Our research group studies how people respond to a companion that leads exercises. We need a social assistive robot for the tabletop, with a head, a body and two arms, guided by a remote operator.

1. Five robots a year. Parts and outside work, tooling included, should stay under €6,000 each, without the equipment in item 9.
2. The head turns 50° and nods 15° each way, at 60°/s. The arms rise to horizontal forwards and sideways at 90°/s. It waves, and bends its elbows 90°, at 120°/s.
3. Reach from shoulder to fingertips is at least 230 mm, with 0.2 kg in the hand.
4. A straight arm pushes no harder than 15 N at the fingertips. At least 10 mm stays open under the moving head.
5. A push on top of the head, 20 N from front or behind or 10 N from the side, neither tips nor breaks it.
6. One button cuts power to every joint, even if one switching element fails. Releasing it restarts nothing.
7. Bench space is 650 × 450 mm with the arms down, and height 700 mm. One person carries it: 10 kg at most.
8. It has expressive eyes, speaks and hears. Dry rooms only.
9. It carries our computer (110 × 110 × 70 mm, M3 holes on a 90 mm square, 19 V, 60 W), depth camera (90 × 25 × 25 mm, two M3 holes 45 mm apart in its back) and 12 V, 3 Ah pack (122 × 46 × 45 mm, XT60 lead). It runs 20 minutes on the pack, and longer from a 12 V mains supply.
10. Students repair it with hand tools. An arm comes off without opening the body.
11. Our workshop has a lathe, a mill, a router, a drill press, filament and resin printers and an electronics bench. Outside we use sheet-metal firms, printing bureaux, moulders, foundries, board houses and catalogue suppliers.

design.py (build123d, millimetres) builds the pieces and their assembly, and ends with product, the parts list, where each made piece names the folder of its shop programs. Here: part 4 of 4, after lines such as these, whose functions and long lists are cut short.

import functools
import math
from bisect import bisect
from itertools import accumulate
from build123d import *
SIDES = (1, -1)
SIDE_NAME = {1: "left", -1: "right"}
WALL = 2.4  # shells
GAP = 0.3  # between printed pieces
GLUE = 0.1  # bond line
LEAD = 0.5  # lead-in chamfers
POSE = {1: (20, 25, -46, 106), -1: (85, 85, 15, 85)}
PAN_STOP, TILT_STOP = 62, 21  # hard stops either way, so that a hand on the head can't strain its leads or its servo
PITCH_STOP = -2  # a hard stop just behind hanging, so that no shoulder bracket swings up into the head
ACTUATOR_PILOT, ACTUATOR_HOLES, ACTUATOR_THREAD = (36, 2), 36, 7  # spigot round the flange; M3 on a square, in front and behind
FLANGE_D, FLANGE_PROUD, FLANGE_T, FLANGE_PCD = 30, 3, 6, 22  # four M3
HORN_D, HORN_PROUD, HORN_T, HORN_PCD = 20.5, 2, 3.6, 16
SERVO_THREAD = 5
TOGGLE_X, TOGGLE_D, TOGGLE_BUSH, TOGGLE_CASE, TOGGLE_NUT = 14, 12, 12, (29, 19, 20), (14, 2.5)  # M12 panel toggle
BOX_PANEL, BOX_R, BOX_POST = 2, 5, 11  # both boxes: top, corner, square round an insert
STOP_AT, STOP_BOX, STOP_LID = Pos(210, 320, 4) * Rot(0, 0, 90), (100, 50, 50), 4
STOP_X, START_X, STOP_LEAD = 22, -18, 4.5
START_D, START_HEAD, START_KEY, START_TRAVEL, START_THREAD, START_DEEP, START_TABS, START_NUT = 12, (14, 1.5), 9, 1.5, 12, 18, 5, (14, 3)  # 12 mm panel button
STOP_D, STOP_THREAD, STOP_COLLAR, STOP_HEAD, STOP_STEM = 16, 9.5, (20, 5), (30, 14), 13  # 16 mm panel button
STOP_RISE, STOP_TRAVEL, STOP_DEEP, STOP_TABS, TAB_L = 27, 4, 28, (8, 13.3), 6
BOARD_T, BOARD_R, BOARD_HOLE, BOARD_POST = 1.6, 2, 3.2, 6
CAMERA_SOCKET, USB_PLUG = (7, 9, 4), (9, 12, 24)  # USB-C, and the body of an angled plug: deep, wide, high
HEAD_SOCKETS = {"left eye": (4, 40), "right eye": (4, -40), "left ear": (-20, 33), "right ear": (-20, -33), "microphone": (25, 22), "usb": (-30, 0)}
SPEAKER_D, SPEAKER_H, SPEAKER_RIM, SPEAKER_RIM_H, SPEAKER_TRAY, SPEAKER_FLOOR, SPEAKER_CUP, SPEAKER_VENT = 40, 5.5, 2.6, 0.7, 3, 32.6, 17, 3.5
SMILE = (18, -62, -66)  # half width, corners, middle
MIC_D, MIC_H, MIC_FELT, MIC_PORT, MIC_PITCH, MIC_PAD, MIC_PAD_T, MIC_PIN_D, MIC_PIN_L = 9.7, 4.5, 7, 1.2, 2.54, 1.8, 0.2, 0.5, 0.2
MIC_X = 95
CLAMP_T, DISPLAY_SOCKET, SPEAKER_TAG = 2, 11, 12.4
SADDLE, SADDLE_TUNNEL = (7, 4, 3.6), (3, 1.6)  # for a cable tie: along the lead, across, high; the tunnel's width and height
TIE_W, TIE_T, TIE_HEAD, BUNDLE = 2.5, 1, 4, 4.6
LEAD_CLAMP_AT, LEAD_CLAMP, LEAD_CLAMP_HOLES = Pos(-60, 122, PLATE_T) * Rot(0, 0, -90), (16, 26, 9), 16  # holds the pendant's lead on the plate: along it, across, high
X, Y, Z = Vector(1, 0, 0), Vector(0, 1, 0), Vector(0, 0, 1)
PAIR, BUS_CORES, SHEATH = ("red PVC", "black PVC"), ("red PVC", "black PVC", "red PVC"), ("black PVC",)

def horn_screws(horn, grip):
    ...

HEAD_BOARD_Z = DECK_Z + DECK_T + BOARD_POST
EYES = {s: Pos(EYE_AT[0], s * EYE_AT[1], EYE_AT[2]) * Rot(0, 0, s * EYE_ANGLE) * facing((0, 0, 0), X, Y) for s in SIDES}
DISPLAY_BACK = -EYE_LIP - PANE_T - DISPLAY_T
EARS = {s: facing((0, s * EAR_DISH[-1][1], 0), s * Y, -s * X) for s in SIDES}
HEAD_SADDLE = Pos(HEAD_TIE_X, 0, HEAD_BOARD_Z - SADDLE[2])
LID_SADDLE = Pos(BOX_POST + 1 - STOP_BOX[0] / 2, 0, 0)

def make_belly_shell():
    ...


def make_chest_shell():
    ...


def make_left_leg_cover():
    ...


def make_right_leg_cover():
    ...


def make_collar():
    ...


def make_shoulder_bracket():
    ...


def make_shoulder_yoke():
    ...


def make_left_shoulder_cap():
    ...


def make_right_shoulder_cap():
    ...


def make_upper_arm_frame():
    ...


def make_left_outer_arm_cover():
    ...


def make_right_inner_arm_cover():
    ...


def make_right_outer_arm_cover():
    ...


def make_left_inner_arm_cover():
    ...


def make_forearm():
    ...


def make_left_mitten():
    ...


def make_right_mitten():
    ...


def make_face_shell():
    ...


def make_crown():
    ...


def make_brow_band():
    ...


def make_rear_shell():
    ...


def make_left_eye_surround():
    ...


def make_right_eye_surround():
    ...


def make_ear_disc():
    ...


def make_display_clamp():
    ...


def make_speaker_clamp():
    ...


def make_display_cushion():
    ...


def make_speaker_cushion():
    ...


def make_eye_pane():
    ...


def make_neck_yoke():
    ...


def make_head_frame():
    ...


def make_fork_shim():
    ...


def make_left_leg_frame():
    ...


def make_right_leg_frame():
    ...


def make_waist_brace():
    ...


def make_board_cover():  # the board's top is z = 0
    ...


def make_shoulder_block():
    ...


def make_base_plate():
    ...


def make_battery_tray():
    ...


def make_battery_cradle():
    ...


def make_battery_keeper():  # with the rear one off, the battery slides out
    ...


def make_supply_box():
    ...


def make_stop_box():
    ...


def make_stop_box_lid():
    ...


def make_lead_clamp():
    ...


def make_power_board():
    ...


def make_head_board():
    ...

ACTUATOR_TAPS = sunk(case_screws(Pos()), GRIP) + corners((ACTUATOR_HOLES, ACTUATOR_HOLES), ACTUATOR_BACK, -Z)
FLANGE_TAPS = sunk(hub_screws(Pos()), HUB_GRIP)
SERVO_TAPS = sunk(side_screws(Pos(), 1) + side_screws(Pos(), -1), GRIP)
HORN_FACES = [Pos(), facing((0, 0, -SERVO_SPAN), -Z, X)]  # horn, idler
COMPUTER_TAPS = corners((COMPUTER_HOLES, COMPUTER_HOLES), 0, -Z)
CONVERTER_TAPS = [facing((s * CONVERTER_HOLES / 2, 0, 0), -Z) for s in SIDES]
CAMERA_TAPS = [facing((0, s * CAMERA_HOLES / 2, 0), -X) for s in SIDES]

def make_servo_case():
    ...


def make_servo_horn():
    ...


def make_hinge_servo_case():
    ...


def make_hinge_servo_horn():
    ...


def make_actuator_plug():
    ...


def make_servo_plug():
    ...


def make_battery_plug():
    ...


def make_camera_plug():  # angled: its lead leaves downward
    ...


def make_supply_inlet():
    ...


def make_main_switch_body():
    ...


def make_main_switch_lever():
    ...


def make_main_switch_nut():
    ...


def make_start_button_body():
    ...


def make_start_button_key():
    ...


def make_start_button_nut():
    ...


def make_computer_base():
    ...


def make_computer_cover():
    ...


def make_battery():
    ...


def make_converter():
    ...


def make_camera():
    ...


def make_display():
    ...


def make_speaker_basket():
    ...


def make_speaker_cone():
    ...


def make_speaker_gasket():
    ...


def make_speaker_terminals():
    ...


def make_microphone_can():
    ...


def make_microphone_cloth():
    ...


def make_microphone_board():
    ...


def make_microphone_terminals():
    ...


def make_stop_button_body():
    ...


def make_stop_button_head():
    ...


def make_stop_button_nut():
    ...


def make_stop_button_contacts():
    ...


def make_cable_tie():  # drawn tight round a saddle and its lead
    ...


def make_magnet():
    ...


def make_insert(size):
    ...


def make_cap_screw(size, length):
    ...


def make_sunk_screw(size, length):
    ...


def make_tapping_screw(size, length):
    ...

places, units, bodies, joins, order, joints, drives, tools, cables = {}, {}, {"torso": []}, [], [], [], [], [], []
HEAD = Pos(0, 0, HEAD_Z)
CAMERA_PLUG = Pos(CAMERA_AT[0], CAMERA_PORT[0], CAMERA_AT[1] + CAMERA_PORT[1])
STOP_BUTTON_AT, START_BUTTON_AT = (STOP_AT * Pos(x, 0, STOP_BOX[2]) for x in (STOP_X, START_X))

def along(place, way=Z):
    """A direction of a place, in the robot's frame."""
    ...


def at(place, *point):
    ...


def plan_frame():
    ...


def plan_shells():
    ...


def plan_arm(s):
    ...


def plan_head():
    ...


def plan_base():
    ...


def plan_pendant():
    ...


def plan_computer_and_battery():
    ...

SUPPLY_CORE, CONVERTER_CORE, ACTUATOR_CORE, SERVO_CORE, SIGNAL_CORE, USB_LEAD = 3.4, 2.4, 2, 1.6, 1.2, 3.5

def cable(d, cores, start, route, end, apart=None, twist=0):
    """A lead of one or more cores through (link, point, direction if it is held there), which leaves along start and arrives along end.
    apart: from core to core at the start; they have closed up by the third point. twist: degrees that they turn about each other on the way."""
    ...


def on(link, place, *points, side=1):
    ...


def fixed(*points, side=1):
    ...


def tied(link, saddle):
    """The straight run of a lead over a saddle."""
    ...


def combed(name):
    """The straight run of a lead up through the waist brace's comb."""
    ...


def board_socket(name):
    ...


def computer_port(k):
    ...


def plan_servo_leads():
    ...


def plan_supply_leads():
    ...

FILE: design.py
def plan_pendant_lead():
    bench, grip = STOP_LEAD / 2 + GLUE, tied("torso", STOP_AT * LID_SADDLE * Rot(0, 0, 180))
    lead = on("torso", STOP_AT * LID_SADDLE, (-18, 0, SADDLE[2] + BUNDLE / 2))
    lead += fixed((200, 226, bench + 1), (160, 204, bench + 0.5), (80, 226, bench + 0.3), (0, 220, bench + 0.5), (-50, 184, bench + 2))
    lead += [("torso", at(LEAD_CLAMP_AT, x, 0, STOP_LEAD / 2), along(LEAD_CLAMP_AT, X)) for x in (-20, LEAD_CLAMP[0] / 2)]
    lead += fixed((-60, 92, 22), (-64, 84, 60), (-74, 62, 110), (-58, 46, 150))
    lead += combed("stop") + fixed((-43, 44, 208), (-24, 40, 224), (0, 6, 228), (8, -32, 226))
    cable(STOP_LEAD, SHEATH, along(STOP_AT, -X), grip + lead + board_socket("stop")[::-1], -Z)
    tabs = [(START_BUTTON_AT * Pos(0, 0, -START_DEEP), START_TABS), *((STOP_BUTTON_AT * Pos(-s * STOP_TABS[0] / 2, 0, -STOP_DEEP), STOP_TABS[1]) for s in SIDES)]
    for k, (place, apart) in enumerate(tabs):  # a pair of its cores to each contact
        sheath = STOP_AT * LID_SADDLE * Pos(SADDLE[0] / 2 + 1, 0, SADDLE[2] + BUNDLE / 2 + (1 - k) * (SIGNAL_CORE + GLUE))
        lead = on("torso", place, (0, 0, -TAB_L - GLUE), (-6, 0, -TAB_L - 8 - k)) + on("torso", sheath, *[(28, 0, 0)][:k], (GLUE, 0, 0))
        cable(SIGNAL_CORE, PAIR, -Z, lead, along(STOP_AT, -X), Vector(along(STOP_AT, Y)) * apart)


def plan_usb_leads():  # between the legs and up the back
    lead = fixed((60, -16, 11), (10, -7, 13), (-30, -14, 20), (-46, -26, 60), (-50, -34, 130)) + combed("usb")
    cable(USB_LEAD, SHEATH, -X, computer_port(1) + lead + fixed((-44, -34, 222), (-24, -30, 244), (26, -30, 252), (53, -32, 232)) + board_socket("usb")[::-1], -Z)

    lead = fixed((60, -4, 11), (10, 0, 8), (-26, -4, 18), (-42, -10, 64)) + combed("camera")
    lead += fixed((-49, -8, 232), (-24, -10, 280), (4, 10, 292), (24, 30, 304), (36, 35, 315))
    cable(USB_LEAD, SHEATH, -X, computer_port(2) + lead + on("torso", CAMERA_PLUG * Pos(-USB_PLUG[0] / 2, 0, USB_PLUG[1] / 2 - 1 - USB_PLUG[2]), (0, 0, -GLUE)), Z)

    lead = fixed((60, 6, 11), (10, 7, 8), (-26, 6, 20), (-42, 4, 66)) + combed("head") + fixed((-54, 5, 240), (-62, 5, 300), (-56, 5, 346), (-39, 3, 379))
    lead += on("neck", Pos(), (-37, 3, 402), (-48, 4, 419)) + on("head", Pos(), (-72, 3, 429), (-97, 2, 448), (-90, 1, 470))  # a bight for the tilt
    plug = on("head", Pos(*HEAD_SOCKETS["usb"], HEAD_BOARD_Z + BOARD_T + 3), (-10, 0, 0), (0, 0, 0))
    cable(USB_LEAD, SHEATH, -X, computer_port(3) + lead + tied("head", HEAD_SADDLE) + plug, X)


def plan_head_leads():
    for s, side in SIDE_NAME.items():
        eye, ear = HEAD * EYES[s] * Pos(0, -DISPLAY_SOCKET, DISPLAY_BACK - 4), HEAD * EARS[s] * Pos(0, -SPEAKER_TAG, -WALL - SPEAKER_TRAY - 1.3)
        lead = on("head", Pos(), (14, 39, 496), side=s) + on("head", eye, (0, 0, -16), (0, 0, -GAP))
        cable(2.5, SHEATH, Z, board_socket(f"{side} eye") + lead, along(eye))
        lead = on("head", ear, (0, 0, -GAP), (0, 0, -24)) + on("head", Pos(), (-18, 44, 494), side=s)
        cable(SIGNAL_CORE, PAIR, -s * Y, lead + board_socket(f"{side} ear")[::-1], -Z, -s * X * SPEAKER_CUP / 5, twist=90 - 90 * s)  # both speakers in phase
    lead = on("head", HEAD * Pos(MIC_X - MIC_H, 0, SMILE[2]), (-0.5, 0, 0), (-14, 0, 2)) + on("head", Pos(), (56, 8, 466), (37, 18, 490))
    cable(SIGNAL_CORE, PAIR, -X, lead + board_socket("microphone")[::-1], -Z, -Y * MIC_PITCH)  # black on the pad that is joined to the can


def printed(piece, material, finish):
    return {piece: {"folder": piece.lower().replace(" ", "_"), "material": material, "finish": finish}}


def tapped(spots, size, pitch, depth):
    return [{"male": False, "d": size, "pitch": pitch, "from": at(p, 0, 0, 0), "to": at(p, 0, 0, -depth)} for p in spots]


def threaded(size, pitch, low, high):
    return [{"male": True, "d": size, "pitch": pitch, "from": [0, 0, low], "to": [0, 0, high]}]


def unit(name, material, finish, grams, threads=None):
    return {"bought": name, "material": material, "finish": finish, "grams": grams, **({"threads": threads} if threads else {})}


def copies(piece, shape):
    return [place * shape for place in places[piece]]


if __name__ == "__main__":
    plan_base()
    plan_frame()
    plan_shells()
    for arm in SIDES:
        plan_arm(arm)
    plan_head()
    plan_computer_and_battery()
    plan_pendant()
    plan_servo_leads()
    plan_supply_leads()
    plan_pendant_lead()
    plan_usb_leads()
    plan_head_leads()

    assembly = Compound(children=[
        *copies("Base plate", make_base_plate()),  # Base plate
        *copies("Left leg frame", make_left_leg_frame()),  # Left leg frame
        *copies("Right leg frame", make_right_leg_frame()),  # Right leg frame
        *copies("Waist brace", make_waist_brace()),  # Waist brace
        *copies("Board cover", make_board_cover()),  # Board cover
        *copies("Shoulder block", make_shoulder_block()),  # Shoulder block
        *copies("Belly shell", make_belly_shell()),  # Belly shell
        *copies("Chest shell", make_chest_shell()),  # Chest shell
        *copies("Collar", make_collar()),  # Collar
        *copies("Left leg cover", make_left_leg_cover()),  # Left leg cover
        *copies("Right leg cover", make_right_leg_cover()),  # Right leg cover
        *copies("Shoulder bracket", make_shoulder_bracket()),  # Shoulder bracket
        *copies("Shoulder yoke", make_shoulder_yoke()),  # Shoulder yoke
        *copies("Left shoulder cap", make_left_shoulder_cap()),  # Left shoulder cap
        *copies("Right shoulder cap", make_right_shoulder_cap()),  # Right shoulder cap
        *copies("Upper arm frame", make_upper_arm_frame()),  # Upper arm frame
        *copies("Forearm", make_forearm()),  # Forearm
        *copies("Left outer arm cover", make_left_outer_arm_cover()),  # Left outer arm cover
        *copies("Left inner arm cover", make_left_inner_arm_cover()),  # Left inner arm cover
        *copies("Right outer arm cover", make_right_outer_arm_cover()),  # Right outer arm cover
        *copies("Right inner arm cover", make_right_inner_arm_cover()),  # Right inner arm cover
        *copies("Left mitten", make_left_mitten()),  # Left mitten
        *copies("Right mitten", make_right_mitten()),  # Right mitten
        *copies("Neck yoke", make_neck_yoke()),  # Neck yoke
        *copies("Head frame", make_head_frame()),  # Head frame
        *copies("Face shell", make_face_shell()),  # Face shell
        *copies("Rear shell", make_rear_shell()),  # Rear shell
        *copies("Crown", make_crown()),  # Crown
        *copies("Brow band", make_brow_band()),  # Brow band
        *copies("Ear disc", make_ear_disc()),  # Ear disc
        *copies("Left eye surround", make_left_eye_surround()),  # Left eye surround
        *copies("Right eye surround", make_right_eye_surround()),  # Right eye surround
        *copies("Display clamp", make_display_clamp()),  # Display clamp
        *copies("Speaker clamp", make_speaker_clamp()),  # Speaker clamp
        *copies("Battery tray", make_battery_tray()),  # Battery tray
        *copies("Battery cradle", make_battery_cradle()),  # Battery cradle
        *copies("Battery keeper", make_battery_keeper()),  # Battery keeper
        *copies("Supply box", make_supply_box()),  # Supply box
        *copies("Stop box", make_stop_box()),  # Stop box
        *copies("Stop box lid", make_stop_box_lid()),  # Stop box lid
        *copies("Lead clamp", make_lead_clamp()),  # Lead clamp
        *copies("Fork shim", make_fork_shim()),  # Fork shim
        *copies("Eye pane", make_eye_pane()),  # Eye pane
        *copies("Display cushion", make_display_cushion()),  # Display cushion
        *copies("Speaker cushion", make_speaker_cushion()),  # Speaker cushion
        *copies("Power board", make_power_board()),  # Power board
        *copies("Head board", make_head_board()),  # Head board
        *copies("Servo case", make_servo_case()),  # Servo case
        *copies("Servo horn", make_servo_horn()),  # Servo horn
        *copies("Hinge servo case", make_hinge_servo_case()),  # Hinge servo case
        *copies("Hinge servo horn", make_hinge_servo_horn()),  # Hinge servo horn
        *copies("Computer base", make_computer_base()),  # Computer base
        *copies("Computer cover", make_computer_cover()),  # Computer cover
        *copies("Battery", make_battery()),  # Battery
        *copies("Converter", make_converter()),  # Converter
        *copies("Camera", make_camera()),  # Camera
        *copies("Display", make_display()),  # Display
        *copies("Speaker basket", make_speaker_basket()),  # Speaker basket
        *copies("Speaker cone", make_speaker_cone()),  # Speaker cone
        *copies("Speaker gasket", make_speaker_gasket()),  # Speaker gasket
        *copies("Speaker terminals", make_speaker_terminals()),  # Speaker terminals
        *copies("Microphone can", make_microphone_can()),  # Microphone can
        *copies("Microphone cloth", make_microphone_cloth()),  # Microphone cloth
        *copies("Microphone board", make_microphone_board()),  # Microphone board
        *copies("Microphone terminals", make_microphone_terminals()),  # Microphone terminals
        *copies("Stop button body", make_stop_button_body()),  # Stop button body
        *copies("Stop button head", make_stop_button_head()),  # Stop button head
        *copies("Stop button nut", make_stop_button_nut()),  # Stop button nut
        *copies("Stop button contacts", make_stop_button_contacts()),  # Stop button contacts
        *copies("Start button body", make_start_button_body()),  # Start button body
        *copies("Start button key", make_start_button_key()),  # Start button key
        *copies("Start button nut", make_start_button_nut()),  # Start button nut
        *copies("Main switch body", make_main_switch_body()),  # Main switch body
        *copies("Main switch lever", make_main_switch_lever()),  # Main switch lever
        *copies("Main switch nut", make_main_switch_nut()),  # Main switch nut
        *copies("Supply inlet", make_supply_inlet()),  # Supply inlet
        *copies("Battery plug", make_battery_plug()),  # Battery plug
        *copies("Actuator plug", make_actuator_plug()),  # Actuator plug
        *copies("Servo plug", make_servo_plug()),  # Servo plug
        *copies("Camera plug", make_camera_plug()),  # Camera plug

        *copies("Cable tie", make_cable_tie()),  # Cable tie
        *copies("Magnet", make_magnet()),  # Magnet
        *copies("Insert M3", make_insert(3)),  # Insert M3
        *copies("Insert M5", make_insert(5)),  # Insert M5
        *copies("Foot screw", make_sunk_screw(5, 12)),  # Foot screw
        *copies("Base screw", make_sunk_screw(3, 10)),  # Base screw
        *copies("Long base screw", make_sunk_screw(3, 16)),  # Long base screw
        *copies("Frame screw", make_cap_screw(3, 10)),  # Frame screw
        *copies("Short screw", make_cap_screw(3, 8)),  # Short screw
        *copies("Servo screw", make_cap_screw(2.5, 8)),  # Servo screw
        *copies("Hub screw", make_cap_screw(3, 12)),  # Hub screw
        *copies("Fork screw", make_cap_screw(2, 6)),  # Fork screw
        *copies("Cover screw", make_tapping_screw(2.2, 9.5)),  # Cover screw
        *copies("Mitten screw", make_tapping_screw(2.9, 9.5)),  # Mitten screw
    ])

    WHITE, BLACK, YELLOW, GREY = "white plastic", "black plastic", "#c4a428 plastic", "#9c9ca4 plastic"
    ACTUATOR = "servo actuator 46 x 46 x 34, brushless, planetary 36:1, 12 V 2.3 A, 4.1 N m, CAN, magnetic encoder, crossed-roller output bearing"
    HINGE_SERVO = "bus servo 28.5 x 46.5 x 34, 12 V 2.3 A, 353:1, 4.1 N m, magnetic encoder, with idler"
    COMPUTER = "embedded computer 110 x 110 x 70, 19 V 60 W, with fan"
    SPEAKER, MICROPHONE = "small loudspeaker 40 x 5.5, 8 ohm, 1 W", "electret microphone capsule 9.7 x 4.5, solder pads, -44 dB"
    STOP_BUTTON, START_BUTTON = "emergency stop button 16 mm, 30 mm head, twist release, 2 NC", "panel push button 12 mm, momentary, 1 NO, 2 A"
    MAIN_SWITCH = "toggle switch M12, DPDT on-off-on, 12 V DC 35 A"

    product = {
        "name": "Social assistive tabletop robot",
        "yearly": 5,
        # sintered pieces that aren't white are dyed or painted, and screws in servos and horns are set with threadlocker
        "pieces": {
            "Base plate": {"folder": "base_plate", "material": "aluminium 5052-H32", "finish": "black paint"},
            **printed("Left leg frame", "PA12", BLACK), **printed("Right leg frame", "PA12", BLACK),
            **printed("Waist brace", "PETG", BLACK), **printed("Board cover", "PA12", BLACK), **printed("Shoulder block", "PA12", BLACK),
            **printed("Belly shell", "PA12", WHITE), **printed("Chest shell", "PA12", WHITE), **printed("Collar", "PA12", "#34363e plastic"),
            **printed("Left leg cover", "PA12", WHITE), **printed("Right leg cover", "PA12", WHITE),
            **printed("Shoulder bracket", "PA12", "#b4b6b8 plastic"), **printed("Shoulder yoke", "PA12", WHITE),
            **printed("Left shoulder cap", "PA12", WHITE), **printed("Right shoulder cap", "PA12", WHITE),
            **printed("Upper arm frame", "PA12", BLACK), **printed("Forearm", "PA12", WHITE),
            **printed("Left outer arm cover", "PA12", WHITE), **printed("Left inner arm cover", "PA12", WHITE),
            **printed("Right outer arm cover", "PA12", WHITE), **printed("Right inner arm cover", "PA12", WHITE),
            **printed("Left mitten", "PA12", YELLOW), **printed("Right mitten", "PA12", YELLOW),
            **printed("Neck yoke", "PA12", BLACK), **printed("Head frame", "PETG", BLACK),
            **printed("Face shell", "PA12", WHITE), **printed("Rear shell", "PA12", WHITE), **printed("Crown", "PA12", WHITE),
            **printed("Brow band", "PA12", YELLOW), **printed("Ear disc", "PA12", WHITE),
            **printed("Left eye surround", "PA12", GREY), **printed("Right eye surround", "PA12", GREY),
            **printed("Display clamp", "PETG", BLACK), **printed("Speaker clamp", "PETG", BLACK),
            **printed("Battery tray", "PETG", "grey plastic"), **printed("Battery cradle", "PETG", BLACK),
            **printed("Battery keeper", "PETG", BLACK), **printed("Supply box", "PETG", BLACK),
            **printed("Stop box", "PETG", "yellow plastic"), **printed("Stop box lid", "PETG", BLACK), **printed("Lead clamp", "PETG", BLACK),
            "Fork shim": {"folder": "fork_shim", "material": "stainless steel 304", "finish": "stainless steel"},
            "Eye pane": {"folder": "eye_pane", "material": "acrylic", "finish": "#18181a clear"},  # smoked
            "Display cushion": {"folder": "display_cushion", "material": "foam", "finish": "black foam"},
            "Speaker cushion": {"folder": "speaker_cushion", "material": "foam", "finish": "black foam"},
            "Power board": {"folder": "power_board", "material": "FR4", "finish": "green"},
            "Head board": {"folder": "head_board", "material": "FR4", "finish": "green"},
            "Servo case": unit(ACTUATOR, "aluminium", BLACK, 125, tapped(ACTUATOR_TAPS, 3, 0.5, ACTUATOR_THREAD)),
            "Servo horn": unit(ACTUATOR, "aluminium", "blackened steel", 25, tapped(FLANGE_TAPS, 3, 0.5, FLANGE_T)),
            "Hinge servo case": unit(HINGE_SERVO, "aluminium", BLACK, 76, tapped(SERVO_TAPS, 2.5, 0.45, SERVO_THREAD)),
            "Hinge servo horn": unit(HINGE_SERVO, "aluminium", "blackened steel", 10, tapped([p for face in HORN_FACES for p in horn_screws(face, 0)], 2, 0.4, HORN_T)),
            "Computer base": unit(COMPUTER, "aluminium", BLACK, 480, tapped(COMPUTER_TAPS, 3, 0.5, 7)),
            "Computer cover": unit(COMPUTER, "aluminium", "#77777c paint", 390),
            "Battery": unit("NiMH battery pack 12 V 3 Ah 30 A, with fuse, thermal switch and XT60 lead", "ABS", BLACK, 600),
            "Converter": unit("DC converter 12 V to 19 V 80 W, potted, with 10 V cut-off and leads", "aluminium", BLACK, 140, tapped(CONVERTER_TAPS, 3, 0.5, 8)),
            "Camera": unit("depth camera 90 x 25 x 25, USB 5 V 0.7 A", "aluminium", BLACK, 72, tapped(CAMERA_TAPS, 3, 0.5, 6)),
            "Display": unit("round TFT display 46 mm, SPI, 5 V 0.3 W", "glass", BLACK, 12),
            "Speaker basket": unit(SPEAKER, "zinc steel", "zinc steel", 10.3),
            "Speaker cone": {**unit(SPEAKER, "paper or polyester film", "black", 0.32), "flexible": True},
            "Speaker gasket": unit(SPEAKER, "grey board", "grey", 0.18),
            "Speaker terminals": unit(SPEAKER, "epoxy board with solder pads", "green", 0.074),
            "Microphone can": unit(MICROPHONE, "aluminium", "aluminium", 0.39),
            "Microphone cloth": unit(MICROPHONE, "polyester cloth", "black", 0.0025),
            "Microphone board": unit(MICROPHONE, "glass epoxy board", "green", 0.195),
            "Microphone terminals": unit(MICROPHONE, "tinned copper", "tin", 0.007),
            "Stop button body": unit(STOP_BUTTON, "PA6", BLACK, 5, threaded(STOP_D, 1, -STOP_THREAD, -LEAD)),
            "Stop button head": unit(STOP_BUTTON, "PA6", "red plastic", 6),
            "Stop button nut": unit(STOP_BUTTON, "PA6", "grey plastic", 1.5, tapped([Pos(0, 0, -BOX_PANEL)], STOP_D, 1, 4)),
            "Stop button contacts": unit(STOP_BUTTON, "PA6", "grey plastic", 7),
            "Start button body": unit(START_BUTTON, "brass", "chrome", 6, threaded(START_D, 0.75, -START_THREAD, -LEAD)),
            "Start button key": unit(START_BUTTON, "PA6", "green plastic", 0.3),
            "Start button nut": unit(START_BUTTON, "brass", "chrome", 1.4, tapped([Pos(0, 0, START_NUT[1])], START_D, 0.75, START_NUT[1])),
            "Main switch body": unit(MAIN_SWITCH, "bakelite", BLACK, 27, threaded(TOGGLE_D, 0.75, LEAD, TOGGLE_BUSH)),
            "Main switch lever": unit(MAIN_SWITCH, "brass", "chrome", 6),
            "Main switch nut": unit(MAIN_SWITCH, "brass", "chrome", 1.2, tapped([Pos(0, 0, TOGGLE_NUT[1])], TOGGLE_D, 0.75, TOGGLE_NUT[1])),
            "Supply inlet": unit("XT60E-M panel inlet, 30 A", "PA6", "yellow plastic", 5),
            "Battery plug": unit("XT60 plug, 30 A", "PA6", "yellow plastic", 4),
            "Actuator plug": unit("XT30(2+2) plug, 15 A, with two signal pins", "PA6", BLACK, 1.5),
            "Servo plug": unit("JST EH plug, 3 pins, 3 A", "PA6", WHITE, 0.3),
            "Camera plug": unit("USB-C plug, angled", "PVC", BLACK, 3),
            "Cable tie": unit("cable tie 2.5 x 100", "PA6", BLACK, 0.2),
            "Magnet": {"bought": "MAGNET 6x3"},
            "Insert M3": {"bought": "INSERT M3x6"},
            "Insert M5": {"bought": "INSERT M5x8"},
            "Foot screw": {"bought": "ISO10642 M5x12"},
            "Base screw": {"bought": "ISO10642 M3x10"},
            "Long base screw": {"bought": "ISO10642 M3x16"},
            "Frame screw": {"bought": "ISO4762 M3x10"},
            "Short screw": {"bought": "ISO4762 M3x8"},
            "Servo screw": {"bought": "ISO4762 M2.5x8"},
            "Hub screw": {"bought": "ISO4762 M3x12"},
            "Fork screw": {"bought": "ISO4762 M2x6"},
            "Cover screw": {"bought": "TAPPING 2.2x9.5"},
            "Mitten screw": {"bought": "TAPPING 2.9x9.5"},
        },
        "bodies": bodies,
        "joins": joins,
        "joints": joints,
        "stops": [*({"joint": "neck pan", "at": s * PAN_STOP, "between": ["Neck yoke-1", "Shoulder block-1"]} for s in SIDES),
                  *({"joint": "neck tilt", "at": s * TILT_STOP, "between": ["Head frame-1", "Neck yoke-1"]} for s in SIDES),
                  *({"joint": f"{SIDE_NAME[s]} pitch", "at": PITCH_STOP - POSE[s][0], "between": [f"Shoulder bracket-{k}", "Shoulder block-1"]}
                    for k, s in enumerate(SIDES, 1))],
        "drives": drives,
        "tools": tools,
        "order": order,
        "cables": cables,
        "show": [
            {"move": {"neck pan": -35, "neck tilt": 8, "right elbow": -35}, "seconds": 1},
            {"move": {"right elbow": 10, "right twist": -20}, "seconds": 0.6},
            {"move": {"right elbow": -35, "right twist": 0}, "seconds": 0.6},
            {"move": {"neck pan": 25, "neck tilt": -10, "right roll": -70, "right elbow": -60, "right twist": -14,
                      "left pitch": 70, "left twist": 58, "left elbow": -50}, "seconds": 1.5},
            {"move": {"neck pan": 0, "neck tilt": 10, "right pitch": -70, "right roll": -20, "right elbow": 0,
                      "left pitch": 0, "left roll": 50, "left elbow": -10}, "seconds": 1.4},
            {"move": {drive["joint"]: 0 for drive in drives}, "seconds": 1.4},
        ],
        "spec": {"grams": 7000, "volts": 12},
    }
